I have been to see the operator of a seaside exhibition ground. They want a self-driving litter bin that moves among visitors on a timber promenade, takes their rubbish and comes back to be emptied. It is a trial fleet: ten a year.

**Rubbish.** Burnables, cans and bottles stay apart, 40 litres of each and 30 kg in all, with loose bottle caps kept separate. People post from either side. A 1.5-litre bottle must go in, and the mouths' lower edge may be no higher than 950 mm, for seated visitors. The control room wants to know how full it is.

**Emptying.** One attendant, no lift above 15 kg. The public must not get at the rubbish or the controls. Whatever opens for emptying must stay where it is left on a ramp, and take a 100 N shove at its edge.

**Driving.** 1.0 m/s for six hours; our navigation group reckons on 200 W on average. The site's chargers are for 25.6 V packs. The deck falls by up to 5 degrees and is often wet. Short ramps of 1 in 8 may be taken more slowly.

**Room.** Gates are 850 mm wide. The service lift allows 1,400 mm in length and 200 kg empty. Visitors should see over it, so 1,400 mm high at most. It must turn round inside a 1.5 m circle.

**People.** At full speed it must stop short of a person standing ahead. Safety functions to PL d of EN ISO 13849-1. A dead machine is pushed away by hand: the handhold takes a 300 N push, and 750 N when somebody leans on it.

**Weather.** Rain, salt air and spilt drinks, none of which may reach the electrics.

We build service robots to order, with two fitters, and cannot justify steel mould tools for ten machines.

The designer's answer:

### What the slopes and the handle ask for

Group weights add up to 176 kg empty: chassis 50, drives 28, castors 9, battery 15, cabinet frame 16, covers 17, doors 17, bins and tray 15, electronics 9. The specification carries that sum, not my first estimate of 155 kg. I size for 176 + 30 = 206 kg.

A 5 degree fall pulls with 206 x 9.81 x 0.087 = 176 N, and a 1 in 8 ramp with 251 N. Rolling resistance of 2% adds 40 N. The 300 N push comes at 993 mm height, so it tips with 298 N m.

### Three bins across the body

Each bin runs across the cabinet, so the openings on both sides feed the same bin. Six half-width bins would also pass the gates, but they double the lifts, and one side can fill while the other stays empty.

A bin has a foot of 240 x 510 mm, is 375 mm high and holds about 45 litres. It is rotomoulded in HDPE, 3 mm thick, which needs only a light mould. It weighs about 2 kg (0.7 m² x 3 mm x 0.95), so 12 kg with a third of the litter. The openings are 190 x 160 mm with their lower edge at 832 mm. Chutes at 45 degrees end inside the bin's mouth, just above its rim. Caps go through a 43 mm port into a cup on each side door.

### Drive wheels at mid-length, on springs

With the drive wheels in the middle and four castors, the machine turns inside a 1.28 m circle. With the drive at the rear castors' place, the front corners would sweep 2.07 m, which fails.

Six wheels need suspension. At the foot of a 1 in 8 ramp the castors touch 355 mm ahead of the drive and 465 mm behind it. The drive wheels must then move 355/8 x 465/820 = 25 mm. I give 26 mm each way.

Trailing arms are simple, but on a 200 mm arm a peak torque of 30 N m changes the tyre's load by 150 N. Vertical guide rods avoid that. Each drive hangs on two 20 mm rods in ball bushes 118 mm long. A peak thrust of 300 N, 166 mm below the bushes' middle, puts 25 N m on each; they stand 98 N m.

The springs are of 3 mm wire with 15 coils: 79,300 x 3⁴ / (8 x 29³ x 15) = 2.2 N/mm. Pressed in by 68 mm, each gives 150 N. Four springs and the 23 kg that move with the wheels put 600 + 226 = 826 N on the two tyres. Springs 13 mm shorter would put 710 N there. At a friction of 0.4 on wet timber that is 284 N of grip, less than the 291 N that a 1 in 8 ramp needs. While the wheels hang, the relaxed springs hold their caps 42 mm up, so the bolts that draw the caps down are 55 mm long.

### Motor, gearbox and wheel shaft

Each 200 W motor gives 0.64 N m, and through 30:1 at 75% efficiency about 14 N m. On 200 mm wheels that is 280 N for the pair. The 5 degree fall needs 216 N. The ramp needs 291 N, just above the rating but well under the 600 N peak, and ramps are short. 1.0 m/s is 95 rpm of the 100 available.

A worm gearbox could lock when the machine is pushed, so I buy a hypoid one that runs backward. A quarter-turn control behind the rear door lifts both brakes by cable.

The wheel shaft runs in two 6205 bearings, 35 mm between centres, in a milled aluminium block. At full upward travel a wheel carries about 530 N, and the outer bearing 530 x 75.5/35 = 1.14 kN, against a rating of 14 kN. The gearbox only slides over the shaft's end and carries no wheel load.

### Stopping before a person

A safety laser scanner looks out of a slot 222 to 258 mm high. With the stop buttons and a pressure-sensitive edge on the front skirt, it acts through a safety relay that takes off the motors' torque and closes the brakes.

The brakes hold 600 N at the tyres, so grip decides. At a friction of 0.4 on the wet deck that is 330 N, and the 5 degree fall takes 176 N of it. The remaining 154 N slows 206 kg at 0.75 m/s²: 0.67 m from full speed, or 0.77 m with 0.1 s of response. A slicker deck or a heavier machine takes longer, so the protective field reaches 1.5 m. Steeper ramps are driven at 0.6 m/s.

### Steel below, slotted profile above, formed covers outside

The chassis is a folded 3 mm pan with 30 mm square tubes, laser-cut, sawn and welded in one jig. The cabinet is bolted from 30 mm slotted aluminium profile. A welded cabinet would need a second jig, and profile lets latches and strikes slide into place.

The large covers are vacuum-formed ASA, 3 mm thick, on one-sided tools; the base's neck bows out by 3 mm at its ends to release. End panels and sensor hoods have lugs and pockets that forming can't give, so they are printed in PA12. Door skins are flat laser-cut aluminium, bonded to welded tube frames.

### One key, four doors

The end doors have cam locks. The side doors show no lock: each latches on a spring bolt, drawn by a knob behind a locked end door. The bolt's slot in the keeper allows 2.75 mm up and down, because the open-sided cabinet racks on an uneven deck.

A slotted stay with sprung nylon washers drags with about 30 N. From 10 degrees open that gives at least 5 N m. A 6 kg door on the ramp needs 6 x 9.81 x 0.124 x 0.47 = 3.4 N m. A 100 N shove at the edge of the fully open door pulls the stay with 100 x 0.92/0.22 = 420 N, or 9 MPa beside its slot. Its hanger is loaded harder: 260 N across it, 144 mm below its top edge, with the screws 13 mm below that edge, pulls about 1 kN on each of three M5 slot nuts. Their rating in the rail is still to be checked.

### The handle

The handle is a 20 mm steel bar. If one leg takes all 750 N, 77 mm from its foot, the tapped end sees 57.8 N m / 765 mm³ = 75 MPa, and S235 yields at 235. A 12 mm bar welded behind the header takes the twist.

The castors keep (176 - 23) x 9.81 - 600 = 901 N. On a 355 mm lever that resists 320 N m, against the 298 N m of the push. This takes the centre of gravity to be over the axle, which must still be worked out: 13 mm further forward uses up the margin.

### Water, power and leads

A foam gasket seals the roof lids' seams. Bulkheads part the bins from a dry bay at each end, and drip edges on them lead into a stainless tray. The tray falls to a gutter that drains past the battery and through the floor. Outside the closed control box, the exposed electrical units are sealed types.

The battery holds 25.6 x 60 = 1,536 Wh, which is 7.7 hours at 200 W. Battery and motor cables stay in the base, except where they rise to the isolator and the charging socket in the rear bay. Signal leads rise through slots in the sills or cross under the roof, with loops at doors and sprung wheels.

### Building and servicing

The castors go on first, then the drives from the sides, with rods and springs dropped in from above. Base electrics and battery follow, then the finished cabinet, tray, rack, lower covers, bins and doors. Upper covers go on so that each hides the last one's screws. To change the battery, the bins, rack and tray come out through a side door; then its clamp comes off and it lifts out.

### Check against the brief

- **Litter:** met with open mouths; 45 litres a bin, 30 kg, caps apart, mouths at 832 mm and wide enough for a bottle 90 mm thick. That a 1.5-litre bottle also passes the hoppers asked for below is still to be shown. Ultrasonic sensors report the filling.
- **Lift:** missed in part. It is 12 kg with the load shared evenly; a bin with more than 13 kg of litter would exceed the limit, and nothing prevents that. A load cell under each bin must lock its mouths at 11 kg of litter.
- **Closed to the public:** missed in part. The doors lock, and the only power switch is the isolator behind the rear one; a switch in the outer panels would be in anyone's reach. But the mouths have no flaps, so an arm can reach into a full bin. Each mouth needs a lockable tipping hopper that shuts off the bin while open, still to be laid out for a 1.5-litre bottle.
- **Steady when open:** missed in part. A side door's stay takes an outward shove, provided its hanger's slot nuts hold; one towards shut swings the door, since the washers hold only about 7 N m. The washers' drag is to be tested, and under about 10 degrees the door may drift. Missed altogether for the end doors: the rear one must be open too, and the front one for the caps on the left, and each has only a cord to end its swing. All four doors need a stay that catches at full opening (420 N on the side doors) and hinges that hold 3.4 N m at any angle, plus 0.6 N m for each kilo of hoppers on the door.
- **Speed, six hours, 25.6 V:** met by calculation; 1.0 m/s takes 95 of 100 rpm, and the 25.6 V pack lasts 7.7 hours.
- **Slopes:** 5 degrees met, with 242 N of the rated 280 N at 230 kg. A 1 in 8 ramp isn't shown yet: wet, at an assumed friction of 0.4, the climb needs 291 N of the 330 N of grip, and downhill a stop from 0.6 m/s takes 0.5 m. At 230 kg, the lift's 200 plus the litter, the climb needs 325 N and the stop 0.9 m, and below a friction of 0.34 it would slide on down. Both are to be tested on a wet ramp, fully laden. If either fails, the tyres must grip better or the springs press harder, with the castors' load worked out again.
- **Size:** met; 1,245 mm long (limit 1,400), 764 mm wide over screw heads (850), 1,245 mm high (1,400), turning in 1.28 m (1.5). The further edges asked for below make it 780 mm wide and, if 60 mm deep at the rear, 1,286 mm long, turning in 1.38 m.
- **Mass:** met as drawn, 176 kg, though 21 kg over my estimate. The parts that this section asks for may add 24 kg at most, and are still to be weighed.
- **Stopping:** not yet proven; 0.77 m calculated, or 0.96 m at 230 kg, against a field of 1.5 m. That covers a friction down to 0.34 at 230 kg, though crowds will halt it more often than with a shorter field. It is to be tested wet. Scanner and relay are rated PL d; the whole chain is to be validated. Nothing in it yet watches the speed limits that these distances and the reversing rest on: a speed monitor to PL d on both drive wheels must stop the machine above them. The model below doesn't have the speed monitor, hoppers, load cells, door stays, hinges and further edges that this section asks for, and every one holds up its release.
- **Handle:** the bar carries the 750 N; the screwed joints behind it and the force to push a dead machine are to be tested. So is whether the rear castors stay down at the full push, with 320 N m against 298.
- **Rain, salt air and spilt drinks:** to be tested.

Some weak spots remain. Bins come out on the right only, and that door needs the rear one opened first. The skirt has no sensing edge at the rear or flanks, so reversing is held to 0.15 m/s. That can still pin a child: the edge must go on round the rear and along the flanks as far as the front castors' arches, for 780 mm of width. At the rear it must yield by more than the run-on after contact, which is 34 mm by calculation, at 230 kg on the 5 degree fall, and to be tested. Down a 1 in 8 ramp it would be 66 mm, so there it reverses at no more than 0.1 m/s, for 33 mm. If the machine came out at anything under 170 kg, the rear castors would lift at the full push, and it would need ballast at the rear.

design.py (build123d, millimetres) builds the pieces and their assembly, and ends with product, the parts list, where each made piece names the folder of its shop programs. Its other words: bodies: what moves as one, the first standing still; joins: how the copies of a body hold; joints: a tree, each at 0 in the pose drawn; stops: copies that meet at the end of a range; loops: pins that close a linkage; couples: gears, screws, belts and cables; rolls: how it runs on the floor; springs: their two ends; cables: drawn only; order: each copy with the way it comes from, and how far; show: about six seconds of the product at work; along: threaded on before the wire is fixed; slings: cloth or cord fast to two bodies; bends: pressed aside as the other moves; carries: the load of its use; yearly: how many are made in a year; spec: the ratings, loads, sizes and flows of such a product; drives: what moves each axis; tools: tool points with their payload. Part 1 of 5:

FILE: design.py
"""Self-driving litter bin. +x is forward, the drive axle is at x = 0, and the deck is z = 0."""

import math
from functools import cache

from build123d import *


UP = (Align.CENTER, Align.CENTER, Align.MIN)
DOWN = (Align.CENTER, Align.CENTER, Align.MAX)
SIDES = (-1, 1)

# ---- Base
BASE_X, BASE_Y = 608, 380
CORNER_R, FLANK_R = 200, 1300
BASE_PLAN = [((BASE_X, 80), 1500), ((590, 317), CORNER_R), ((300, BASE_Y), FLANK_R)]  # corners of one quarter, with their radii
SKIRT_LOW, SKIRT_HIGH, SKIRT_T, SKIRT_X, BUMPER_X = 52, 124, 3, 302, 540
SKIRT_RAIL_SCREW_X, SKIRT_BRACKET_X, END_HANGER_X, HANGER_YS = 75, 230, -322, (-152, -40, 40, 152)
SKIRT_SCREW_Z, FLANK_SCREW_Z, FLANK_HOLE = (112, 66), 135, 5
SKIRT_POST_X, SKIRT_POST_Y, SKIRT_POST_T, SKIRT_POST_DEPTH = 296, 268, 8, (14, 67)  # depth at the foot and at the top
EDGE_LOW, EDGE_HIGH, EDGE_OUT, EDGE_X = 60, 85, 10, 548
COVER_LOW, WALL, SEAM = 126, 3, 1  # SEAM is half of the gap between two covers
SHOULDER_Z, SHOULDER_SLOPE, SHOULDER_RUN, SHOULDER_R = 358, 22, 110, 12
NOSE_Z, NOSE_SLOPE, NOSE_BLEND, NECK_R = 334, 33, 200, 10
NECK_DRAFT = 3  # the neck's ends bow out by this to leave the forming tool
PANEL_Y = 145
ARCH, ARCH_R = [(SKIRT_X, 100), (BUMPER_X, 100), (BUMPER_X, 132), (498, 184), (345, 182), (SKIRT_X, 132)], 14
SCAN_X, SCAN_LOW, SCAN_HIGH, SCANNER_X, SCANNER_D = 535, 222, 258, 564, 60

# ---- Cabinet
CAB_X, CAB_Y, ROOF_Z, ROOF_R = 535, 300, 1190, 120
BEVEL_X, BEVEL_Y, BEVEL_R, EDGE_R = 68, 52, 40, 16
LOW_SEAM, HIGH_SEAM, BAND_LOW, LID_X, END_Y = 475, 970, 1015, 378, 236
SKIN_T, SIDE_GAP, END_GAP = 2, 3, 4
DOOR_X, DOOR_LOW, DOOR_HIGH, DOOR_TOP_R, DOOR_FOOT_R = 448, 405, 1094, 38, 22
OPENING, OPENING_R, OPENING_Z, SILL_NOTCH, BIN_XS = (190, 160), 8, 912, (40, 10), (-280, 0, 280)
PORT_X, PORT_Z, PORT_D = 140, 735, 48
WINDOW, SIDE_WINDOW_Z, FRONT_WINDOW_Z = (134, 34), 1054, 490
DRAIN, DRAIN_PITCH = (178, 12), 236
END_DOOR_Y, END_DOOR_LOW, END_DOOR_HIGH, END_DOOR_R = 233, 403, 967, 28
LOCK_Y, LOCK_Z, FINGER_Z, FINGER_NOTCH = 178, 795, 680, (8, 84)
HANDLE_Y, HANDLE_Z, HANDLE_REACH, HANDLE_D, HANDLE_R, ROSETTE_T = 155, 993, 87, 20, 36, 5
BOSS_W, STOP_Z, STOP_HOLE, GUARD_D, GUARD_BORE = 68, 1140, 22.3, 60, 50
REAR_BOSS, FRONT_BOSS = (545, 1024, 1197, 26), (532, 1103, 1181, 16)  # face, foot, top, height of the guard ring
RADOME_X, RADOME_FOOT, RADOME_TOP, HEIGHT = 490, (104, 64), (72, 48), 1245
HOOD_X, HOOD_W, HOOD_RECESS = 400, 106, 6
HOOD = [(240, 1180), (240, 1133), (300, 1133), (350, 1173), (342, 1202), (322, 1204)]
HOOD_CABLE_Z, HOOD_CABLE_D, LIDAR_SCREW_PITCH = 1160, 24, 68
LID_SCREW, LID_SHANK, LID_SLOT, ANTENNA_D = (80, 113), 12, 2, 60

# ---- Chassis
PAN_T, PAN_R, PAN_Y, FLOOR_Z, SHELF_Z, BAY_X = 3, 4, 362, 60, 198, 250
NOTCH_X, NOTCH_Y, NOTCH_R = 112, 146, 35
FLOOR_RIB_Y, FLOOR_RIB_T, FLOOR_RIB_H, BRIDGE_X, BRIDGE_Z, BRIDGE_W = 128, 4, 40, 312, 347, 20
TUBE, TUBE_WALL, RAIL_WALL, FRAME_Y, DECK_Z, DECK_X = 30, 2, 4, 215, 375, 520
CROSS_TUBES = {285: 640, 505: 540}  # x, and length
CASTOR_X, FRONT_CASTOR_Y, REAR_CASTOR_Y, PAD_T = 410, 235, 170, 10
SILL_BOLT_XS = (470, 505)
SPRING_PLATE_T, SKIRT_RAIL_X, RAIL_BOLT = 8, 158, (135, 350)
ANGLE_W, ANGLE_T, HANGER_T = 20, 4, 6
CLEAT_X, CLEAT_Y, CLEAT_SCREW, CLEAT_H, PANEL_SCREW = 360, 225, 28, 20, (572, 96)
SCANNER_PLATE_Z, SCANNER_SCREW = (202, 306), (20, 284)
LEAD_HOLE_X, LEAD_HOLE_D, TRUNK_Z, ROOF_TRUNK_Z = 475, 20, 354, 1128
BATTERY, CLAMP_POST_Y, CLAMP_PAD_T, CLAMP_GAP, STEEL_T = (330, 172, 220), 104, 8, 5.5, 2
DRIVER, DRIVER_Z, DRIVER_HOLES = (110, 76, 36), 128, (122, 50)
CONTACTOR_AT, FUSE_AT, BUSBAR_AT, CONVERTER_AT, SPEAKER_AT, FOOT_PITCH = (-400, 0), (-400, -72), (-400, 72), (410, 112), (410, 0), 104
RESISTOR_AT, RESISTOR_PITCH, DRIVER_PLUGS = (-330, 0), 62, range(-48, 49, 16)

# ---- Drive unit
WHEEL_D, WHEEL_W, RIM_D, WEB_T, TRACK_Y = 200, 50, 170, 30, 305
WHEEL_HOLES, WHEEL_HOLE_D, WHEEL_HOLE_R = 7, 25, 52
AXLE_Z = WHEEL_D / 2
SHAFT_D, SHAFT_PLAY, COLLAR_D, SHAFT_TAP = 25, 0.02, 32, 18
BEARING_D, BEARING_W, BEARING_Y = 52, 15, (222, 257)  # 6205
HOUSING_SEAT, SHAFT_SEAT, CIRCLIP_SLOT = BEARING_D, SHAFT_D + 0.01, 2.15  # J7 and k5
CIRCLIP_YS = (BEARING_Y[0] + BEARING_W, BEARING_Y[1] - CIRCLIP_SLOT)
BLOCK_Y, BLOCK_X, BLOCK_LOW, BLOCK_SINK, BLOCK_TAP, DOWEL_DEPTH = (221, 273), 50, 40, 12, 16, 10
KEY, KEY_DEPTH, HUB_KEY_DEPTH, KEY_YS = (25, 8, 7), 4, 3.3, (187, 295)  # DIN 6885
GEARBOX_Y, GEARBOX_HOLE, INPUT_RISE, MOTOR_X, RATIO = (153, 221), 27, 40, -62, 30
MOTOR_SQUARE, MOTOR_PILOT, MOTOR_PCD, MOTOR_SHAFT, MOTOR_L, BRAKE_L, ENCODER_L = 60, 50, 70, 14, 90, 29, 22  # 60 mm servo flange
LEVER_Z, LEVER_REACH, LEVER_SWING, BOWDEN_D, BOWDEN_R = -MOTOR_L - 5, 58, 11, 5, 40  # the brake's hand release
CARRIER_Z, CARRIER_T = 205, 12
CARRIER = [(-108, BLOCK_Y[0]), (108, BLOCK_Y[0]), (172, 275), (172, 337), (-172, 337), (-172, 275)]
CARRIER_SCREWS, CARRIER_DOWELS, PILLARS = [(x, y) for x in (-36, 36) for y in (234, 260)], [(-15, 247), (15, 247)], [(-85, 247), (85, 247)]
ROD_X, ROD_D, ROD_L, TRAVEL = 140, 20, 290, 26  # the foot and the crest of a 1:8 ramp take 25 each way
BUSH_D, BUSH_L, BUSH_FLANGE, BUSH_FLANGE_T, BUSH_PCD, BUSH_SINK = 40, 118, 62, 8, 51, 5.1  # triple length: the bushes alone take the moments of driving and braking
SPRING_D, SPRING_WIRE, SPRING_COILS, SPRING_FREE = 32, 3, 15, 178
SPRING_PILOT, SPRING_SEAT, SPRING_HOLE = (25, 8), (33, 2), 36  # rod, seat and spring go in from above through the hole
CAP_SPIGOT, CAP_FLANGE, CAP_SCREW_R, CAP_BORE = SPRING_HOLE - 1, (62, 6), 24, ROD_D + 0.05
STOP_RING_T, BUFFER_H, SLIP = 10, 20, 0.2
ROD_TAP, PILLAR_TAPS, CLAMP_POST_TAPS = (8, 19), ((8, 16), (6, 20)), ((8, 17), (8, 17))  # thread and depth, below and above
SPRING_TOP = DECK_Z - TUBE - SPRING_PLATE_T
CARRIER_TOP = CARRIER_Z + CARRIER_T
BUSH_TOP = CARRIER_TOP + BUSH_FLANGE_T
SPRING_Z = BUSH_TOP + SPRING_SEAT[1]
STOP_RING_Z = BUSH_TOP - BUSH_L - TRAVEL - STOP_RING_T
PILLAR_L = SPRING_TOP - TRAVEL - BUFFER_H - CARRIER_TOP

# ---- Cabinet frame
PROFILE, PROFILE_SLOT, PROFILE_LIP, PROFILE_DEEP, PROFILE_CORE, PROFILE_TAP = 30, 8.2, 2.2, 9, 6.8, 24  # 30 x 30, slot 8
FRAME_SINK, DOWEL_X, DOWEL_HOLE, DOWEL_HOLE_DEPTH = 14, 11.5, 3.1, 5  # the frame screws seat on the core; dowels set the hinge brackets' height
POST_X, FRAME_TOP, SILL_T, SILL_X, SILL_SLOT = 435, 1178, 8, (418, 526), (478, 44, 360)
SILL_Z = DECK_Z + PAD_T
POST_Z, RAIL_Z, BULKHEAD_X, POST_FACE = SILL_Z + SILL_T, FRAME_TOP - PROFILE / 2, POST_X - PROFILE / 2, FRAME_Y + PROFILE / 2
RAIL_LOW = FRAME_TOP - PROFILE
BULKHEAD_SCREW_ZS, GROMMET_AT, GROMMET_D = (500, 770, 1100), [(-120, 1105), (120, 1105)], 40
HEADER_T, HEADER_SCREW_ZS, RIB_SCREW_ZS, LUG_T, SURROUND_XS = 4, (985, 1045), (1100, 1140), 9, (-260, 0, 260)
STIFFENER = (12, 36)
LID_T, ROOF_FOAM_T, ROOF_FOAM_W, LID_STUD_XS, LID_STUD_D, LID_STUD_HOLE = 3, 12, 14, (40, 340), 7, 5
LID_STUD_L = ROOF_Z - LID_T - FRAME_TOP + PROFILE_DEEP
TAPE_W, TAPE_T, DOOR_SEAL_W, DOOR_SEAL_T, DOOR_SEAL_PRESS, DOOR_SEAL_BACK = 6, 3, 18, 2, 0.3, 6
BAND_WINDOW = (48, 22, 58)  # width, and the angles between which it lies
SPINE_T, SPINE_W, SPINE_SCREW_Y, SPINE_GROMMET_X, FILL_XS, FILL_PITCH = 3, 60, 18, -29, (-280, 55, 280), 56
TRAY, TRAY_T, TRAY_LEDGE_Y, TRAY_FALL, GUTTER_W, TRAY_SCREW_X = (826, 576, 20), 1, 196, 10, 44, 140
DRIP_EDGE_Z, DRIP_EDGE_REACH = 476, 10
BEARER, BEARER_FLANGE, BEARER_FOOT, BEARER_FOOT_XS, CRADLE = (810, 30), 18, (40, 26), (TRAY_SCREW_X, 385), (248, 527, 21)
DRAIN_AT, DRAIN_PIPE, SPOUT, SPOUT_L = (60, -112), (28, 1.5), (22, 1.5), 20
BIN_FOOT, BIN_H, BIN_R, BIN_EDGE_R, BIN_RIM, GRIP, GRIP_Z = (240, 510), 375, 45, 15, 17, (110, 36, 24), 315  # 45 litres
BIN_LEVELS = [(0, 0), (115, 2), (130, 4.5), (235, 6), (250, 8.5), (BIN_H, 10)]  # height, and flare a side
BIN_Z = DECK_Z + TRAY_T + BEARER[1] + TRAY_T

# ---- Door fittings
SIDE_PIVOT, END_PIVOT, PIVOT_DEPTH, DOOR_SWING = (471, 279), (514, 251), 21, 100
ARM_R, ARM_W, ARM_T, ARM_EYE, BRACKET_T, BRACKET_ZS = 33, 12, 10, 14, 12, (511, 921)
CORNER_BRACKET = [(420, 230), (450, 230), (450, 204), (459, 204), (459, 225), (500, 228), (530, 228), (530, 241), (520, 254), (474, 288), (458, 296), (448, 296), (444, 239), (420, 239)]
COVER_BLOCK, HINGE_WASHER_T = (24, 16, 20), 1.6
DOOR_TUBE, DOOR_TUBE_WALL, SIDE_RAIL_WALL, SIDE_STILE_Z, SIDE_RAIL_ZS, END_STILE_Z, END_RAIL_ZS = 20, 2, 3, (425, 1060), (440, 1018), (425, 950), (435, 940)
SIDE_STILE_X, END_STILE_Y = SIDE_PIVOT[0] - ARM_R - DOOR_TUBE / 2, END_PIVOT[1] - ARM_R - DOOR_TUBE / 2
LATCH_Z, LATCH_Y, LATCH_X, LATCH_T, LATCH_SCREW, PAD_H, PAD_SQUEEZE = 705, 258, 459, 4, 42, 4.5, 0.3
KEEPER_T, KEEPER_HOLE, KEEPER_RAMP, KEEPER_ANGLE = 12, 6.5, 7, 30
KEEPER_FLOAT = 2.5  # up and down, as the cabinet racks on an uneven deck; less than the door's gap
SWITCH_RISE, SWITCH_L, SWITCH_GAP, END_SWITCH_Y = 26, 33, 2, 212
STRIKE_SCREW, SETTING = 18, 4  # SETTING: what the slots of strike and latch bracket allow
STRIKE_X = CAB_X - SKIN_T - DOOR_TUBE - PAD_H + PAD_SQUEEZE
STAY_LUG, STAY_POST, STAY_T, STAY_W, STAY_PLAY = (171, -250), (60, -236), 4, 22, 0.4
FRICTION_T, WAVE_H, WAVE_T, WAVE_PRESS = 2, 1.5, 0.4, 0.3
COLLAR, COLLAR_HEAD = (10, STAY_T + 2 * FRICTION_T + WAVE_H), (20, 2.5)  # diameter and length
DOOR_LUG_W, DOOR_LUG_T, DOOR_LUG_EYE, STAY_HANGER, STAY_SCREW_PITCH = 40, 10, 10, (70, 12), 24
STAY_LUG_TOP = SIDE_RAIL_ZS[1] + DOOR_TUBE / 2
STAY_Z = STAY_LUG_TOP + FRICTION_T
STAY_HANGER_Z = STAY_Z + STAY_T + FRICTION_T
TETHER_X, TETHER_Y, TETHER_Z, TETHER_LOW, TETHER_D, TETHER_HOLE, TETHER_KNOT = 501, 141, 890, 792, 4, 8, 12
TETHER_PLATE_W, TETHER_PLATE_T, TETHER_SCREW = 38, 8, 10
LINER_T, LINER_DEPTH, CHUTE_DROP, CHUTE_CHEEK = 2.5, 20, 40, 24
CAP_BOX, CAP_BOX_TOP, CAP_BOX_WALL, CAP_CUP_H, CAP_CUP_PLAY, CAP_LIP = (70, 56, 250), 35, 2, 160, 0.5, 3
CAMERA, CAMERA_PITCH = (124, 29, 26), 95

# ---- Units on the bulkheads: place across and up, case size, pitch of the four screws, M12 sockets on top and below
BOLT_PULL, PULL_Z, PULL_STEM = ((170, 860), (40, 40, 48), (26, 26), (), ()), 36, (8, 28)
FRONT_UNITS = {"computer": ((0, 660), (230, 170, 58), (200, 100), range(-96, 97, 24), range(-90, 91, 30)),
               "switch": ((-105, 935), (110, 80, 32), (80, 50), (-36, 0, 36), (-36, 0, 36)),
               "router": ((80, 935), (110, 80, 32), (80, 50), (0,), (0,)),
               "left pull": BOLT_PULL}
REAR_UNITS = {"box": ((0, 700), (220, 160, 48), (140, 130), (), ()),
              "relay": ((0, 935), (200, 90, 60), (160, 60), (-24, 24), range(-77, 78, 22)),
              "isolator": ((162, 520), (70, 70, 45), (50, 50), (), ()),
              "socket": ((-117, 520), (60, 70, 45), (40, 50), (0,), ()),
              "release": ((-160, 700), (70, 70, 40), (50, 50), (0,), ()),
              "right pull": BOLT_PULL}
UNITS = {**FRONT_UNITS, **REAR_UNITS}
SOCKET_Z, SOCKET_L, PLUG_GAP, PLUG_L, PLUG_BORE = 16, 10, 2, 42, 7  # M12 x 1, IEC 61076-2
RELEASE_R, RELEASE_CABLE_ZS = 7, (12, 24)
BOX_FLOOR, BOX_WALL, BOX_LID_T, BOX_LID_SCREW, BOX_GASKET_T, BOX_GAP, BOX_BOSS_H = 3, 4, 8, (103, 73), 3, 2, 12
GLAND_XS, GLAND_Z, GLAND_HOLE = (*range(-77, 34, 22), 77), 19, 12.3
BOARD, BOARD_T, BOARD_R, BOARD_Y, BOARD_HOLES = (184, 90), 1.6, 3, 10, [(x, y) for x in (-86, 0, 86) for y in (-22, 38)]

# ---- Standard parts: head diameter, head height, key size
CAP_HEADS = {3: (5.5, 3, 2.5), 4: (7, 4, 3), 5: (8.5, 5, 4), 6: (10, 6, 5), 8: (13, 8, 6)}
BUTTON_HEADS = {3: (5.7, 1.65, 2), 4: (7.6, 2.2, 2.5), 5: (9.5, 2.75, 3), 8: (14, 4.4, 5)}
HEX_HEADS = {6: (10, 4), 10: (16, 6.4)}  # across flats, height
CLEAR = {3: 3.4, 4: 4.5, 5: 5.5, 6: 6.6, 8: 9, 10: 11}
PITCHES = {3: 0.5, 4: 0.7, 5: 0.8, 6: 1, 8: 1.25, 10: 1.5}
INSERT_L = {3: 5, 4: 6, 5: 8}
CLINCH_HOLE = 8.7  # M6
LOCK_NUTS = {4: (7, 3.2, 5), 5: (8, 4.7, 6.2)}  # across flats, hexagon, height

# ---- Catalogue parts
CAM_LOCK_D = 19  # barrel's thread
CAM_LOCK_FLAT = 16  # barrel across its two flats
CAM_LOCK_L = 30  # barrel length under the head
CAM_LOCK_HEAD = 23  # head diameter
CAM_LOCK_HEADH = 2.5  # head height
CAM_LOCK_PLUG = 13  # plug diameter
CAM_LOCK_AF = 22  # nut across flats
CAM_LOCK_NUT = 3  # nut thickness
CAM_LOCK_DOOR = 2  # door thickness that the nut is drawn for
CAM_LOCK_CAM = 40  # cam length from the plug's axis
CAM_LOCK_CAMW = 16  # cam width
CAM_LOCK_CAMT = 2  # cam thickness
CAM_LOCK_RAMP = (2.5, 1)  # width and height of the ramp round the cam's bearing face
CAM_LOCK_SCREW = 8  # cam screw's head, across flats
CAM_LOCK_KEYW = 7.5  # key blade width
CAM_LOCK_KEYL = 16  # key blade length in the plug
EMERGENCY_STOP_D = 22  # threaded body in the hole
EMERGENCY_STOP_COLLAR = 29.5  # collar diameter
EMERGENCY_STOP_COLLAR_H = 11  # collar height
EMERGENCY_STOP_HEAD = 40  # mushroom head diameter
EMERGENCY_STOP_HEAD_H = 19  # head height
EMERGENCY_STOP_RISE = 39  # head's top above the panel
EMERGENCY_STOP_TRAVEL = 5  # travel to the latch
EMERGENCY_STOP_PANEL = 2  # panel thickness that it is drawn for
EMERGENCY_STOP_MAX_PANEL = 5  # thickest panel
EMERGENCY_STOP_NUT = 29  # fixing ring diameter
EMERGENCY_STOP_NUT_H = 6  # fixing ring height
EMERGENCY_STOP_DEEP = 47  # depth behind the panel's front
EMERGENCY_STOP_BLOCK_W = 10  # width of one contact block
EMERGENCY_STOP_BLOCK_L = 38  # length of the contact blocks
EMERGENCY_STOP_BLOCKS = 2  # contact blocks side by side
EMERGENCY_STOP_SCREW = 5.5  # head of a terminal screw, turned from behind
FLANGED_BUSH_BORE = 6  # shaft diameter
FLANGED_BUSH_OD = 8  # housing bore
FLANGED_BUSH_L = 10  # length in all, flange included
FLANGED_BUSH_FLANGE = 12  # flange diameter
FLANGED_BUSH_T = 1  # flange thickness
FLANGED_BUSH_CH = 0.5  # length of the lead-in outside
INDEX_PLUNGER_D = 12  # body's thread
INDEX_PLUNGER_PITCH = 1.5  # thread pitch, fine
INDEX_PLUNGER_PIN = 6  # pin diameter, hardened, -0.02 to -0.05
INDEX_PLUNGER_TRAVEL = 6  # the pin stands out by, and draws back by
INDEX_PLUNGER_THREAD = 20  # thread length under the hexagon
INDEX_PLUNGER_AF = 14  # hexagon across flats
INDEX_PLUNGER_HEX = 7  # hexagon height
INDEX_PLUNGER_SLEEVE = (10, 14)  # diameter and length of the sleeve that takes the cable
INDEX_PLUNGER_NOSE = 1.5  # radius round the pin's tip
INTERNAL_CIRCLIP_T = 2  # ring thickness
INTERNAL_CIRCLIP_LUG = 6.7  # height of the lugs, across the ring
INTERNAL_CIRCLIP_B = 4.7  # ring's width opposite the gap
INTERNAL_CIRCLIP_HOLE = 2.5  # plier holes
INTERNAL_CIRCLIP_GROOVE = 55  # groove diameter
INTERNAL_CIRCLIP_GAP = 7.6  # gap between the lugs, fitted
PANEL_NUT_D = 12  # thread, major diameter
PANEL_NUT_PITCH = 1.5  # thread pitch
PANEL_NUT_AF = 15  # width across flats
PANEL_NUT_T = 2.8  # thickness
RUBBER_BUFFER_D = 25  # diameter
RUBBER_BUFFER_H = 20  # height over the plates, without studs
RUBBER_BUFFER_THREAD = 6  # thread, major diameter
RUBBER_BUFFER_PLATE = 2  # thickness of the plates
RUBBER_BUFFER_LOW_STUD = [18]  # stud below the lower plate, none in kind C
RUBBER_BUFFER_LOW_NUT = []  # depth of the tapped hole in the lower plate, none in kinds A and B
RUBBER_BUFFER_TOP_STUD = []  # stud above the upper plate, none in kinds B and C
RUBBER_BUFFER_TOP_NUT = [6]  # depth of the tapped hole in the upper plate, none in kind A
SHOULDER_SCREW_D = 6  # shoulder diameter, h8
SHOULDER_SCREW_L = 25  # shoulder length, +0.25 / 0
SHOULDER_SCREW_M = 5  # thread, major diameter
SHOULDER_SCREW_PITCH = 0.8  # thread pitch
SHOULDER_SCREW_B = 9.5  # thread length below the shoulder, neck included
SHOULDER_SCREW_NECK = 3.86  # neck diameter between thread and shoulder
SHOULDER_SCREW_NECKW = 2.4  # neck length, without thread
SHOULDER_SCREW_RELIEF = 2  # grinding relief under the head, where the shoulder doesn't guide
SHOULDER_SCREW_HEAD = 10  # head diameter
SHOULDER_SCREW_K = 4.5  # head height
SHOULDER_SCREW_HEX = 3  # hexagon socket, across flats
SHOULDER_SCREW_SOCKET = 2.4  # socket depth
SPEAKER_FRAME_W = 78  # frame's width, both ways
SPEAKER_FRAME_DEEP = 34  # depth behind the flange
SPEAKER_FRAME_CUT = 73  # cut-out
SPEAKER_FRAME_PITCH = 63  # between the screw holes, both ways
SPEAKER_FRAME_HOLE = 4  # screw hole
SPEAKER_FRAME_FLANGE = 0.8  # sheet thickness
SPEAKER_FRAME_TRAY = 20  # basket depth
SPEAKER_FRAME_MAG = 50  # magnet diameter
SPEAKER_FRAME_MAG_T = 8  # magnet thickness
SPEAKER_FRAME_MAG_ID = 22  # magnet's hole
SPEAKER_FRAME_PLATE = 3  # thickness of each steel plate at the magnet
SWIVEL_CASTOR_PLATE_D = 160  # wheel diameter
SWIVEL_CASTOR_PLATE_W = 40  # tread width
SWIVEL_CASTOR_PLATE_H = 195  # total height, floor to plate top
SWIVEL_CASTOR_PLATE_PL = 140  # plate length
SWIVEL_CASTOR_PLATE_PW = 110  # plate width
SWIVEL_CASTOR_PLATE_PT = 4  # plate thickness
SWIVEL_CASTOR_PLATE_HX = 105  # bolt holes apart, along the plate's length
SWIVEL_CASTOR_PLATE_HY = 80  # bolt holes apart, along its width
SWIVEL_CASTOR_PLATE_HOLE = 11  # bolt hole
SWIVEL_CASTOR_PLATE_OFF = 55  # axle behind the swivel axis
SWIVEL_CASTOR_PLATE_HUB = 59  # hub length, between the fork's legs
SWIVEL_CASTOR_PLATE_AXLE = 12  # axle bolt
SWIVEL_CASTOR_PLATE_T = 4  # fork sheet thickness
SWIVEL_CASTOR_PLATE_RACE = 86  # diameter of the swivel bearing
SWIVEL_CASTOR_PLATE_RH = 14  # height of the swivel bearing


# ======================================================================== Outer bodies that the covers are cut from
def rounded_plan(quarter, inset):
    """A plan that is symmetric both ways, from the corners and radii of one quarter."""
    corners = quarter + [((-x, y), r) for (x, y), r in quarter[::-1]]
    corners += [((x, -y), r) for (x, y), r in corners[::-1]]
    with BuildSketch() as plan:
        Polygon(*[at for at, _ in corners], align=None)
        for at, r in corners:
            fillet(plan.vertices().sort_by_distance((*at, 0))[0], r)
    return Face(plan.wire().offset_2d(-inset)) if inset else plan.face()


@cache
def base_plan(inset=0):
    return rounded_plan(BASE_PLAN, inset)


@cache
def neck_plan(inset=0):
    return rounded_plan([((CAB_X + NECK_DRAFT, 100), 1500), ((CAB_X, CAB_Y - BEVEL_Y), EDGE_R), ((CAB_X - BEVEL_X, CAB_Y), BEVEL_R)], inset)


def lies_over(edge, plan):
    middle = edge.position_at(0.5)
    return plan.outer_wire().distance_to((middle.X, middle.Y, 0)) < 0.05


@cache
def base_body(inset=0):
    """The base with its sloping shoulder and the neck under the cabinet, longer at both ends than its covers."""
    slope, nose = math.radians(SHOULDER_SLOPE), math.radians(NOSE_SLOPE)
    foot, top = COVER_LOW - 20 - inset, SHOULDER_Z + SHOULDER_RUN * math.tan(slope) - inset / math.cos(slope)
    with BuildPart() as body:
        with BuildSketch(Plane.XY.offset(foot)):
            add(base_plan(inset))
        extrude(amount=top - foot)
        crown = body.faces().sort_by(Axis.Z)[-1]
        chamfer(crown.edges(), SHOULDER_RUN - inset, (SHOULDER_RUN - inset) * math.tan(slope), reference=crown)
        for end in SIDES:
            split(bisect_by=Plane((end * BASE_X, 0, NOSE_Z), z_dir=(end * math.sin(nose), 0, math.cos(nose))).offset(-inset), keep=Keep.BOTTOM)
        noses = [f for f in body.faces().filter_by(GeomType.PLANE) if math.isclose(abs(f.normal_at().X), math.sin(nose), abs_tol=1e-3)]
        fillet([e for f in noses for e in f.edges() if not lies_over(e, base_plan(inset)) and e.center().Z < top - 0.1], NOSE_BLEND - inset)
        fillet([e for e in body.edges() if lies_over(e, base_plan(inset)) and e.bounding_box().min.Z > SCAN_HIGH], SHOULDER_R - inset)
        with BuildSketch(Plane.XY.offset(SCAN_HIGH)):
            add(neck_plan(inset))
        extrude(amount=LOW_SEAM + 20 + inset - SCAN_HIGH)
        fillet([e for e in body.edges() if lies_over(e, neck_plan(inset)) and e.bounding_box().max.Z < LOW_SEAM], NECK_R + inset)
        split(bisect_by=Plane.YZ, keep=Keep.BOTTOM)
        mirror(about=Plane.YZ)
    return body.part


@cache
def cabinet_body(inset=0):
    """The cabinet: rounded over both ends, with a blended bevel round each side."""
    loss = inset * (BEVEL_X + BEVEL_Y - math.hypot(BEVEL_X, BEVEL_Y))
    with BuildPart() as body:
        with BuildSketch(Plane.XZ) as side:
            with Locations((0, SHOULDER_Z)):
                Rectangle(2 * (CAB_X - inset), ROOF_Z - inset - SHOULDER_Z, align=(Align.CENTER, Align.MIN))
            fillet(side.vertices().group_by(Axis.Y)[-1], ROOF_R - inset)
        extrude(amount=CAB_Y - inset, both=True)
        for k in (0, -1):
            face = body.faces().sort_by(Axis.Y)[k]
            chamfer([e for e in face.edges() if e.center().Z > SHOULDER_Z + 1], BEVEL_X - loss / BEVEL_Y, BEVEL_Y - loss / BEVEL_X, reference=face)
        for y, r in ((CAB_Y - inset, BEVEL_R), (CAB_Y - BEVEL_Y - inset + loss / BEVEL_X, EDGE_R)):
            fillet([e for e in body.edges() if e.center().Z > SHOULDER_Z + 1 and all(abs(abs(v.Y) - y) < 0.01 for v in e.vertices())], r - inset)
    return body.part


def door_outline(half, low, high, top_r, foot_r, grow):
    with BuildSketch() as outline:
        with Locations((0, (low + high) / 2)):
            Rectangle(2 * (half + grow), high - low + 2 * grow)
        fillet(outline.vertices().group_by(Axis.Y)[-1], top_r + grow)
        fillet(outline.vertices().group_by(Axis.Y)[0], foot_r + grow)
    return outline.sketch


def side_door_outline(grow=0):
    return door_outline(DOOR_X, DOOR_LOW, DOOR_HIGH, DOOR_TOP_R, DOOR_FOOT_R, grow)


def end_door_outline(grow=0):
    return door_outline(END_DOOR_Y, END_DOOR_LOW, END_DOOR_HIGH, 2, END_DOOR_R, grow)


def arch_outline():
    with BuildSketch() as outline:
        Polygon(*ARCH, align=None)
        fillet([v for v in outline.vertices() if v.Y > COVER_LOW], ARCH_R)
    return outline.sketch


def on_plan(x=None, y=None, side=1):
    """A frame on the base's outline, at an x on one side or a y at one end: y points up and z outward."""
    line = Edge.make_line((x, 0), (x, side * 2 * BASE_Y)) if y is None else Edge.make_line((0, y), (side * 2 * BASE_X, y))
    point = base_plan().outer_wire().distance_to_with_closest_points(line)[1]
    out = (point - base_plan(WALL).outer_wire().distance_to_with_closest_points(point)[1]).normalized()
    return Plane(point, x_dir=Vector(0, 0, 1).cross(out), z_dir=out)


def on_bevel(x, inset):
    """A frame on the bevel of the front left corner, y pointing outward."""
    out = Vector(BEVEL_Y, BEVEL_X).normalized()
    point = Vector(x, CAB_Y - BEVEL_Y * (x - CAB_X + BEVEL_X) / BEVEL_X) - out * inset
    return Plane(point, x_dir=(out.Y, -out.X, 0), z_dir=(0, 0, 1))


def hood_seat(side):
    """The floor of the recess under a hood, z pointing down and outward."""
    low, tip = (Vector(HOOD_X, side * y, z) for y, z in HOOD[2:4])
    return Plane(low + (tip - low) * 0.48, x_dir=(1, 0, 0), z_dir=(tip - low).cross(Vector(side, 0, 0))).offset(-HOOD_RECESS)


# ======================================================================== Features that many pieces share
def block(x, y, z):
    """A box between two x, two y and two z."""
    return Solid.make_box(abs(x[1] - x[0]), abs(y[1] - y[0]), abs(z[1] - z[0]), Plane((min(x), min(y), min(z))))


def both(size):
    return (-size, size)


def four(dx, dy):
    """The corners of a rectangle of these sides."""
    return [(x * dx / 2, y * dy / 2) for x in SIDES for y in SIDES]


def at(point, way=(0, 0, 1)):
    """A place whose z points that way."""
    return Plane(point, z_dir=way).location


def bores(places, d, depth):
    """Flat-bottomed holes that go down the z of each place."""
    return [place * Solid.make_cylinder(d / 2, depth, Plane.XY.offset(-depth)) for place in places]


def tapped(places, d, depth):
    """Blind tapped holes: the thread, and under it the core hole with its drill point."""
    core, deep = (d - PITCHES[d]) / 2, depth + 3 * PITCHES[d]
    section = Face(Wire.make_polygon([(0, 0, 0), (d / 2, 0, 0), (d / 2, 0, -depth), (core, 0, -depth), (core, 0, -deep), (0, 0, -deep - 0.6 * core)]))
    return [place * Solid.revolve(section, 360, Axis.Z) for place in places]


def insert_holes(places, d):
    return bores(places, d + 1, INSERT_L[d] + 3)


def sheet_section(points, t, r):
    """A folded sheet seen on edge. One face runs through the points, the metal lies to their left, r is the inside radius."""
    points = [Vector(p) for p in points]
    lefts = [Vector(a.Y - b.Y, b.X - a.X).normalized() for a, b in zip(points, points[1:])]
    pairs = list(zip([lefts[0], *lefts], [*lefts, lefts[-1]]))
    far = [p + (a + b) * (t / (1 + a.dot(b))) for p, (a, b) in zip(points, pairs)]
    with BuildSketch() as section:
        Polygon(*points, *far[::-1], align=None)
        for p, q, (a, b) in list(zip(points, far, pairs))[1:-1]:
            inner, outer = (q, p) if a.cross(b).Z > 0 else (p, q)
            fillet(section.vertices().sort_by_distance(inner)[0], r)
            fillet(section.vertices().sort_by_distance(outer)[0], r + t)
    return section.sketch


def folded_tray(length, width, height, t, open_end=False):
    """A tray with a relief in each corner; its -y end may stay open."""
    x, y = length / 2, width / 2
    with BuildPart() as tray:
        with BuildSketch(Plane.XZ.offset(2 * t - y)):
            add(sheet_section([(-x, height), (-x, 0), (x, 0), (x, height)], t, t))
        extrude(amount=width - (2 if open_end else 4) * t)
        with BuildSketch(Plane.YZ):
            add(sheet_section([*([] if open_end else [(-y, height)]), (-y, 0), (y, 0), (y, height)], t, t))
        extrude(amount=x - 2 * t, both=True)
    return tray.part


def box_tube(w, h, wall, length):
    """Rectangular tube along z, about its middle."""
    with BuildPart() as tube:
        with BuildSketch():
            RectangleRounded(w, h, wall + 0.5)
            RectangleRounded(w - 2 * wall, h - 2 * wall, 0.5, mode=Mode.SUBTRACT)
        extrude(amount=length / 2, both=True)
    return tube.part


def turned(profile):
    """A round piece along z from its (radius, z) outline."""
    with BuildPart() as piece:
        with BuildSketch(Plane.XZ):
            Polygon(*profile, align=None)
        revolve(axis=Axis.Z)
    return piece.part


def ring(outside, bore, length, z=0):
    return turned([(bore / 2, z), (outside / 2, z), (outside / 2, z + length), (bore / 2, z + length)])


# ======================================================================== Covers
@cache
def make_left_cover():
    with BuildPart() as cover:
        add(base_body())
        add(block(both(2 * BASE_X), (PANEL_Y + SEAM, 2 * BASE_Y), (COVER_LOW, LOW_SEAM - SEAM)), mode=Mode.INTERSECT)
        add(base_body(WALL), mode=Mode.SUBTRACT)
        with BuildSketch(Plane.XZ):
            add(side_door_outline(SIDE_GAP))
            add(arch_outline())
        extrude(amount=-2 * BASE_Y, mode=Mode.SUBTRACT)
        with BuildSketch(Plane.YZ):
            add(end_door_outline(END_GAP))
        extrude(amount=BASE_X, both=True, mode=Mode.SUBTRACT)
        add(block((SCAN_X, BASE_X), (0, BASE_Y), (SCAN_LOW, SCAN_HIGH)), mode=Mode.SUBTRACT)
        add(bores([at((place.position.X, BASE_Y, FLANK_SCREW_Z), (0, 1, 0)) for place in flank_screws(FLANK_SCREW_Z)], FLANK_HOLE, 3 * WALL), mode=Mode.SUBTRACT)
    return cover.part


def make_right_cover():
    with BuildPart() as cover:
        add(mirror(make_left_cover(), about=Plane.XZ, mode=Mode.PRIVATE))
    return cover.part


def end_panel(end):
    """The middle of the base at one end, with two lugs that stand on the chassis."""
    x, y = PANEL_SCREW
    with BuildPart() as lugs:
        for side in SIDES:
            add(block((end * (x - 12), end * BASE_X), (side * (y - 14), side * (y + 14)), (SHELF_Z, SCAN_LOW - 1)))
        add(insert_holes([at((end * x, side * y, SHELF_Z), (0, 0, -1)) for side in SIDES], 5), mode=Mode.SUBTRACT)
    with BuildPart() as room:
        add(base_body(WALL))
        add(lugs.part, mode=Mode.SUBTRACT)
        if end > 0:
            add(block((SCAN_X - WALL, BASE_X), both(BASE_Y), (SCAN_LOW - WALL, SCAN_HIGH + WALL)), mode=Mode.SUBTRACT)
    with BuildPart() as panel:
        add(base_body())
        add(block((end * DECK_X, end * 2 * BASE_X), both(PANEL_Y - SEAM), (COVER_LOW, END_DOOR_LOW - END_GAP)), mode=Mode.INTERSECT)
        add(room.part, mode=Mode.SUBTRACT)
    return panel.part


def make_front_panel():
    with BuildPart() as panel:
        add(end_panel(1))
        add(block((SCAN_X, 2 * BASE_X), both(BASE_Y), (SCAN_LOW, SCAN_HIGH)), mode=Mode.SUBTRACT)
        with BuildSketch(Plane.XY.offset(SCAN_LOW)):  # the scanner's head slides in from behind
            with Locations((SCANNER_X - 20, 0)):
                SlotCenterToCenter(40, SCANNER_D + 2)
        extrude(amount=SCAN_HIGH + WALL - SCAN_LOW, mode=Mode.SUBTRACT)
    return panel.part


def make_rear_panel():
    return end_panel(-1)


def make_slot_liner():
    half = (SCAN_HIGH - SCAN_LOW) / 2
    with BuildPart() as liner:
        with BuildSketch():
            add(base_plan(WALL))
        extrude(amount=half + WALL, both=True)
        add(block((SCAN_X - WALL, BASE_X), (PANEL_Y + SEAM, BASE_Y), both(half + WALL)), mode=Mode.INTERSECT)
        add(block((SCAN_X, BASE_X), (0, BASE_Y), both(half)), mode=Mode.SUBTRACT)
    return liner.part


def cleat(radius):
    """Bonded inside a wall of that radius, and screwed down on the chassis from below"""
    with BuildPart() as piece:
        with BuildSketch(Plane.XZ):
            with Locations((0, -radius)):
                Circle(radius - WALL)
            with Locations((0, -CLEAT_SCREW - 12)):
                Rectangle(40, 60, align=(Align.CENTER, Align.MIN), mode=Mode.INTERSECT)
            fillet(vertices().group_by(Axis.Y)[0], 8)
        extrude(amount=-CLEAT_H)
        add(insert_holes([at((0, 0, -CLEAT_SCREW), (0, -1, 0))], 5), mode=Mode.SUBTRACT)
    return piece.part


def make_flank_cleat():
    return cleat(FLANK_R)


def make_corner_cleat():
    return cleat(CORNER_R)


def plan_band(low, high, outer, inner, ends, near):
    """A strip that follows the base's outline, cut square at two frames; near is a point beside the part that is kept."""
    with BuildPart() as band:
        with BuildSketch(Plane.XY.offset(low)) as strip:
            add(base_plan(outer))
            add(base_plan(inner), mode=Mode.SUBTRACT)
            for end in ends:
                with Locations(Location(end.origin, math.degrees(math.atan2(end.z_dir.Y, end.z_dir.X)))):
                    Rectangle(60, 2 * SEAM, mode=Mode.SUBTRACT)
        extrude(strip.sketch.faces().sort_by_distance(near)[0], amount=high - low, dir=(0, 0, 1), mode=Mode.ADD)
    return band.part


def skirt(ends, near, screws):
    with BuildPart() as strip:
        add(plan_band(SKIRT_LOW, SKIRT_HIGH, 0, SKIRT_T, ends, near))
        add(bores([place * Pos(0, 0, 1) for place in screws], CLEAR[4], SKIRT_T + 2), mode=Mode.SUBTRACT)
    return strip.part


def skirt_screws(frames, heights=SKIRT_SCREW_Z[:1]):
    return [frame.location * Pos(0, z, 0) for frame in frames for z in heights]


def flank_screws(z):
    return skirt_screws([on_plan(x=x) for x in (*both(SKIRT_RAIL_SCREW_X), *both(SKIRT_BRACKET_X))], [z])


def front_skirt_screws():
    return skirt_screws([on_plan(y=y) for y in (*HANGER_YS, *both(SKIRT_POST_Y))])


def rear_skirt_screws():
    return skirt_screws([on_plan(y=y, side=-1) for y in HANGER_YS]) + skirt_screws([on_plan(x=END_HANGER_X, side=side) for side in SIDES], SKIRT_SCREW_Z)


def make_side_skirt():
    return skirt([on_plan(x=x) for x in both(SKIRT_X)], (0, BASE_Y, 0), flank_screws(SKIRT_SCREW_Z[1]))


def make_rear_skirt():
    return skirt([on_plan(x=-SKIRT_X, side=side) for side in SIDES], (-BASE_X, 0, 0), rear_skirt_screws())


def edge_lead():
    return on_plan(y=0).location * Pos(0, (EDGE_LOW + EDGE_HIGH) / 2, 0)


def make_front_skirt():
    with BuildPart() as strip:
        add(skirt([on_plan(x=BUMPER_X, side=side) for side in SIDES], (BASE_X, 0, 0), front_skirt_screws()))
        add(bores([edge_lead()], 8, SKIRT_T), mode=Mode.SUBTRACT)
    return strip.part


def cabinet_shell(x, z):
    with BuildPart() as shell:
        add(cabinet_body())
        add(block(x, (END_Y + SEAM, 2 * CAB_Y), z), mode=Mode.INTERSECT)
        add(cabinet_body(WALL), mode=Mode.SUBTRACT)
    return shell.part


def make_corner_cover():
    with BuildPart() as cover:
        with Locations((0, 0, -(LOW_SEAM + HIGH_SEAM) / 2)):
            add(cabinet_shell((DOOR_X + SIDE_GAP, BASE_X), (LOW_SEAM + SEAM, HIGH_SEAM - SEAM)))
    return cover.part


def make_surround():
    with BuildPart() as surround:
        add(cabinet_shell(both(BASE_X), (HIGH_SEAM + SEAM, HEIGHT)))
        with BuildSketch(Plane.XZ):
            add(side_door_outline(SIDE_GAP))
        extrude(amount=-2 * CAB_Y, mode=Mode.SUBTRACT)
    return surround.part


def surround_for(side):
    """The surround, with the hole for the lead of its hood's sensor."""
    with BuildPart() as surround:
        add(make_surround() if side > 0 else mirror(make_surround(), about=Plane.XZ, mode=Mode.PRIVATE))
        add(bores([at((HOOD_X, side * BASE_Y, HOOD_CABLE_Z), (0, side, 0))], HOOD_CABLE_D, BASE_Y), mode=Mode.SUBTRACT)
    return surround.part


def make_left_surround():
    return surround_for(1)


def make_right_surround():
    return surround_for(-1)


def make_cover_block():
    """Stands on a corner bracket: the lower one drops over a peg, and the upper one is screwed down"""
    with BuildPart() as piece:
        Box(*COVER_BLOCK, align=UP)
        chamfer(piece.edges().filter_by(Axis.Z).group_by(Axis.Y)[0], 7)
        Hole(CLEAR[5] / 2)
        chamfer(piece.edges().filter_by(GeomType.CIRCLE).sort_by(Axis.Z)[0], 1)
    return piece.part


def make_surround_block():
    def wall_y(z):
        return CAB_Y - BEVEL_Y * (z - ROOF_Z + BEVEL_X) / BEVEL_X - WALL * math.hypot(BEVEL_X, BEVEL_Y) / BEVEL_X

    low, high = RAIL_LOW - LUG_T, RAIL_LOW + 24
    with BuildPart() as piece:
        with BuildSketch(Plane.YZ):
            Polygon((FRAME_Y - 12, low), (wall_y(low), low), (wall_y(high), high), (wall_y(high) - 10, high), (POST_FACE + 8, RAIL_LOW), (FRAME_Y - 12, RAIL_LOW), align=None)
        extrude(amount=20, both=True)
        add(bores([Pos(0, FRAME_Y, RAIL_LOW)], CLEAR[5], LUG_T), mode=Mode.SUBTRACT)
    return piece.part


def hood(side):
    x0, x1 = HOOD_X - HOOD_W / 2, HOOD_X + HOOD_W / 2
    foot, seat = DOOR_HIGH + 10, hood_seat(side)
    with BuildPart() as piece:
        with BuildSketch(Plane.YZ.offset(x0)):
            Polygon(*[(side * y, z) for y, z in HOOD][::side], align=None)
        extrude(amount=HOOD_W)
        fillet([e for e in piece.edges() if e.center().Z > HOOD[3][1] + 5], 6)
        with BuildSketch(Plane.XZ.offset(-side * (CAB_Y + 2))):  # the flare that runs out into the surround
            Polygon((x0 - 26, foot), (x1 + 2, foot), (x1 - 1, HOOD[2][1] + 4), (x0 + 1, HOOD[2][1] + 4), align=None)
        with BuildSketch(Plane.XZ.offset(-side * HOOD[0][0])):
            Polygon((x0 - 38, foot), (x1 + 30, foot), (x1 + 12, HOOD[0][1] - 2), (x0 - 12, HOOD[0][1] - 2), align=None)
        loft()
        add(cabinet_body(), mode=Mode.SUBTRACT)
        add(block((x0 + 8, x1 - 8), (side * HOOD[0][0], side * (CAB_Y - 2)), (HOOD[2][1] + 8, HOOD[0][1] + 1)), mode=Mode.SUBTRACT)
        with BuildSketch(seat):
            RectangleRounded(HOOD_W - 14, 46, 6)
        extrude(amount=HOOD_RECESS + 10, mode=Mode.SUBTRACT)
        add(bores([seat.location], 41, 32), mode=Mode.SUBTRACT)
        add(insert_holes([seat.location * Pos(x, 0) for x in both(LIDAR_SCREW_PITCH / 2)], 3), mode=Mode.SUBTRACT)
    return piece.part


def make_left_hood():
    return hood(1)


def make_right_hood():
    return hood(-1)


def make_end_band():
    width, *angles = BAND_WINDOW
    centre = Vector(CAB_X - ROOF_R, ROOF_Z - ROOF_R)
    with BuildPart() as band:
        with BuildSketch(Plane.XZ):
            add(sheet_section([(CAB_X, BAND_LOW + SEAM), (CAB_X, ROOF_Z), (LID_X + SEAM, ROOF_Z)], SKIN_T, ROOF_R - SKIN_T))
        extrude(amount=END_Y - SEAM, both=True)
        with BuildSketch(Plane.XZ):  # under the stop boss
            Polygon(centre, *[centre + Vector(1.5 * ROOF_R, 0).rotate(Axis.Z, a) for a in angles], align=None)
        extrude(amount=width / 2, both=True, mode=Mode.SUBTRACT)
    return band.part


def make_band_rib():
    """Welded inside a band's edge; it lies on a post's outer face, over the header's return"""
    x0, z0, z1 = BULKHEAD_X + 2, BAND_LOW + 2 * SEAM, HEADER_SCREW_ZS[1] + 15
    with BuildPart() as rib:
        with BuildSketch(Plane.XZ):
            with Locations((CAB_X - SKIN_T, ROOF_Z - SKIN_T)):
                RectangleRounded(CAB_X, CAB_X, ROOF_R - SKIN_T, align=Align.MAX)
            Polygon((x0, z1), (POST_X + 15, z1), (CAB_X - 35, z0), (CAB_X, z0), (CAB_X, ROOF_Z), (x0, ROOF_Z), align=None, mode=Mode.INTERSECT)
            with Locations((POST_X + 46, RIB_SCREW_ZS[0])):
                Circle(28, mode=Mode.SUBTRACT)
            with Locations(*[(POST_X, z) for z in RIB_SCREW_ZS]):
                Circle(CLEAR[5] / 2, mode=Mode.SUBTRACT)
        extrude(amount=HEADER_T / 2, both=True)
    return rib.part


def header(handle):
    y, x0, top = POST_FACE + HEADER_T, BULKHEAD_X + 2, HEADER_SCREW_ZS[1] + 12
    with BuildPart() as piece:
        with BuildSketch(Plane.XY.offset(HIGH_SEAM + SEAM)):
            add(sheet_section([(x0, -y), (CAB_X, -y), (CAB_X, y), (x0, y)], HEADER_T, HEADER_T))
        extrude(amount=top - HIGH_SEAM - SEAM)
        with BuildSketch(Plane.XZ):
            Polygon((CAB_X - 35, BAND_LOW - SEAM), (BASE_X, BAND_LOW - SEAM), (BASE_X, top), (POST_X + 15, top), align=None)
            with Locations(*[(POST_X, z) for z in HEADER_SCREW_ZS]):
                Circle(CLEAR[5] / 2)
        extrude(amount=y, both=True, mode=Mode.SUBTRACT)
        if handle:
            add(bores([at((CAB_X, y, HANDLE_Z), (1, 0, 0)) for y in both(HANDLE_Y)], CLEAR[8], HEADER_T), mode=Mode.SUBTRACT)
    return piece.part


def make_front_header():
    return header(False)


def make_rear_header():
    return header(True)


def make_handle_stiffener():
    """Welded behind the rear header, from bend to bend; it takes the twist of a person who leans on the handle"""
    t, height = STIFFENER
    return plate((2 * (POST_FACE - HEADER_T), height), t, {CLEAR[8]: [(y, 0) for y in both(HANDLE_Y)]}, 3)

def make_handle():
    with BuildPart() as handle:
        with BuildLine():
            FilletPolyline((0, -HANDLE_Y), (HANDLE_REACH - HANDLE_D / 2, -HANDLE_Y), (HANDLE_REACH - HANDLE_D / 2, HANDLE_Y), (0, HANDLE_Y), radius=HANDLE_R)
        with BuildSketch(Plane((0, -HANDLE_Y, 0), z_dir=(1, 0, 0))):
            Circle(HANDLE_D / 2)
        sweep()
        add(tapped([at((0, y, 0), (-1, 0, 0)) for y in both(HANDLE_Y)], 8, 18), mode=Mode.SUBTRACT)
    return handle.part


def rosette_profile():
    return [(CLEAR[8] / 2, 0), (15, 0), (15, ROSETTE_T - 2), (13, ROSETTE_T), (CLEAR[8] / 2, ROSETTE_T)]


def make_rosette():
    return turned(rosette_profile())


def stop_seat(boss):
    return Plane((boss[0] - 1, 0, STOP_Z), x_dir=(0, 0, 1), z_dir=(1, 0, 0)).location


def stop_boss(boss):
    face, foot, top, guard = boss
    back = CAB_X - ROOF_R - 3
    with BuildPart() as piece:
        add(block((back, face), both(BOSS_W / 2), (foot, top)))
        fillet([e for e in piece.edges() if e.center().X > back + 1 and e.center().Z > foot + 1], 2)
        with Locations(stop_seat(boss)):
            Cylinder(GUARD_D / 2, guard, align=UP)
            Cylinder(GUARD_BORE / 2, guard, align=UP, mode=Mode.SUBTRACT)
        add(bores([stop_seat(boss)], STOP_HOLE, WALL), mode=Mode.SUBTRACT)
        add(block((back + 30, face - WALL), both(BOSS_W / 2 - 6), (foot + 12, top - WALL)), mode=Mode.SUBTRACT)
        add(cabinet_body(), mode=Mode.SUBTRACT)
    return piece.part


def make_front_boss():
    return stop_boss(FRONT_BOSS)


def make_rear_boss():
    with BuildPart() as piece:
        add(stop_boss(REAR_BOSS))
        add(bores([Pos(RADOME_X + 18, 0, REAR_BOSS[2])], CLEAR[5], WALL), mode=Mode.SUBTRACT)  # for the antenna and its lead
        add(bores([Pos(RADOME_X - 2, 0, REAR_BOSS[2])], 12, WALL), mode=Mode.SUBTRACT)
    return piece.part


def make_radome():
    def body(inset):
        with BuildPart() as solid:
            with BuildSketch():
                RectangleRounded(*[size - 2 * inset for size in RADOME_FOOT], 8 - inset)
            with BuildSketch(Plane.XY.offset(HEIGHT - REAR_BOSS[2] - inset)):
                RectangleRounded(*[size - 2 * inset for size in RADOME_TOP], 8 - inset)
            loft()
            fillet(solid.edges().group_by(Axis.Z)[-1], 4 - inset)
        return solid.part

    with BuildPart() as radome:
        add(body(0))
        add(body(WALL), mode=Mode.SUBTRACT)
    return radome.part


def make_roof_lid():
    with BuildPart() as lid:
        with BuildSketch():
            with Locations((LID_X / 2, 0)):
                RectangleRounded(LID_X - 2 * SEAM, 2 * (END_Y - SEAM), 2)
            Circle(ANTENNA_D / 2 + 1, mode=Mode.SUBTRACT)
            with Locations(LID_SCREW):
                Circle((LID_SHANK + 1) / 2, mode=Mode.SUBTRACT)
        extrude(amount=LID_T)
    return lid.part


def lid_screw_profile():
    """Head, shoulder, relief and M6 end; the shoulder seats on the roof spine."""
    drop = ROOF_Z - RAIL_LOW
    return [(0, -drop - 9), (2.3, -drop - 9), (3, -drop - 8.3), (3, -drop - 1.5), (2.3, -drop - 1.5), (2.3, -drop), (LID_SHANK / 2, -drop), (LID_SHANK / 2, 0), (12, 0), (12, 3.5), (10.5, 5), (0, 5)]


def make_lid_screw():
    with BuildPart() as screw:
        add(turned(lid_screw_profile()))
        add(block(both(13), both(LID_SLOT / 2), (5 - LID_SLOT, 5)), mode=Mode.SUBTRACT)
    return screw.part


def lid_stud_points():
    return [point for x in LID_STUD_XS for point in four(2 * x, 2 * FRAME_Y)]


def make_roof_gasket():
    """Soft foam under all seams of the lids, drawn as cut in the middle of its gap: the lids, screwed down on their studs, squeeze it by a quarter."""
    strip = ROOF_FOAM_W
    with BuildPart() as gasket:
        with BuildSketch():
            with GridLocations(0, 2 * FRAME_Y, 1, 2):
                Rectangle(2 * LID_X, strip)
            with GridLocations(LID_X, 0, 3, 1):
                Rectangle(strip, 2 * END_Y - TAPE_T)
            Circle(ANTENNA_D / 2 + strip)
            Circle(ANTENNA_D / 2, mode=Mode.SUBTRACT)
            with Locations(*lid_stud_points()):
                Circle(LID_STUD_D / 2 + strip / 2)
                Circle(LID_STUD_D / 2 + 1, mode=Mode.SUBTRACT)
        extrude(amount=ROOF_FOAM_T)
    return gasket.part


def make_seam_seal():
    """Foam tape on a surround's edge, drawn as cut: bands and lids squeeze it by a third"""
    with BuildPart() as tape:
        with BuildSketch(Plane.XZ):
            for inset, mode in ((0.5, Mode.ADD), (0.5 + TAPE_W, Mode.SUBTRACT)):
                RectangleRounded(2 * (CAB_X - inset), 2 * (ROOF_Z - inset), ROOF_R - inset, mode=mode)
            with Locations((0, HIGH_SEAM + 2 * SEAM)):
                Rectangle(2 * CAB_X, ROOF_Z, align=(Align.CENTER, Align.MIN), mode=Mode.INTERSECT)
        extrude(amount=TAPE_T / 2, both=True)
    return tape.part


def make_header_seal():
    """The same tape on a header, under its band"""
    with BuildPart() as tape:
        Box(TAPE_W, 2 * END_Y - TAPE_T, TAPE_T)
    return tape.part


# ======================================================================== Doors
def make_side_skin():
    with BuildPart() as skin:
        with BuildSketch(Plane.XZ):
            add(side_door_outline())
            with Locations(*[(x, OPENING_Z) for x in BIN_XS]):
                RectangleRounded(*OPENING, OPENING_R, mode=Mode.SUBTRACT)
            with Locations(*[(x, DOOR_LOW) for x in (-DRAIN_PITCH, 0, DRAIN_PITCH)]):
                RectangleRounded(DRAIN[0], 2 * DRAIN[1], 4, mode=Mode.SUBTRACT)
            with Locations((PORT_X, PORT_Z)):
                Circle(PORT_D / 2, mode=Mode.SUBTRACT)
            with Locations((0, SIDE_WINDOW_Z)):
                SlotOverall(*WINDOW, mode=Mode.SUBTRACT)
        extrude(amount=SKIN_T / 2, both=True)
    return skin.part


def end_skin(window):
    with BuildPart() as skin:
        with BuildSketch(Plane.YZ):
            add(end_door_outline())
            with Locations((-END_DOOR_Y, FINGER_Z)):
                RectangleRounded(2 * FINGER_NOTCH[0], FINGER_NOTCH[1], FINGER_NOTCH[0] - 1, mode=Mode.SUBTRACT)
            with BuildSketch(mode=Mode.PRIVATE) as lock:  # 19 mm cam lock hole with flats
                Circle(9.6)
                Rectangle(20, 16.2, mode=Mode.INTERSECT)
            with Locations((-LOCK_Y, LOCK_Z)):
                add(lock.sketch, mode=Mode.SUBTRACT)
            if window:
                with Locations((0, FRONT_WINDOW_Z)):
                    SlotOverall(*WINDOW, mode=Mode.SUBTRACT)
        extrude(amount=-SKIN_T)
    return skin.part


def make_front_skin():
    return end_skin(True)


def make_rear_skin():
    return end_skin(False)


def make_door_seal():
    """A rubber lip behind an end door's top and free edge. The charging lead pushes it aside at the finger notch, so the door locks over it"""
    grow, foot = END_GAP + DOOR_SEAL_PRESS, END_DOOR_LOW + END_DOOR_R
    with BuildPart() as seal:
        with BuildSketch(Plane.YZ):
            with Locations((END_DOOR_Y - DOOR_SEAL_BACK, foot)):
                for inset, mode in ((0, Mode.ADD), (DOOR_SEAL_W, Mode.SUBTRACT)):
                    Rectangle(2 * END_DOOR_Y - DOOR_SEAL_BACK + grow - inset, END_DOOR_HIGH + grow - inset - foot, align=(Align.MAX, Align.MIN), mode=mode)
        extrude(amount=-DOOR_SEAL_T)
    return seal.part


def make_hinge_seal():
    """Foam on the edge of the corner cover that an end door turns round, drawn as cut: the door squeezes it by a third"""
    with BuildPart() as tape:
        Box(TAPE_T, TAPE_W, END_DOOR_HIGH - LOW_SEAM - SEAM, align=UP)
    return tape.part


def door_tube(length, wall=DOOR_TUBE_WALL):
    return box_tube(DOOR_TUBE, DOOR_TUBE, wall, length)


def make_side_stile():
    return door_tube(SIDE_STILE_Z[1] - SIDE_STILE_Z[0])


def make_side_rail():
    """Tapped through both walls for the buffers that keep the bins home."""
    with BuildPart() as rail:
        add(door_tube(2 * SIDE_STILE_X - DOOR_TUBE, SIDE_RAIL_WALL))
        add(bores(bin_buffer_taps(), RUBBER_BUFFER_THREAD, DOOR_TUBE), mode=Mode.SUBTRACT)
    return rail.part


def bin_buffer_taps():
    return [at((DOOR_TUBE / 2, 0, x), (1, 0, 0)) for x in BIN_XS]
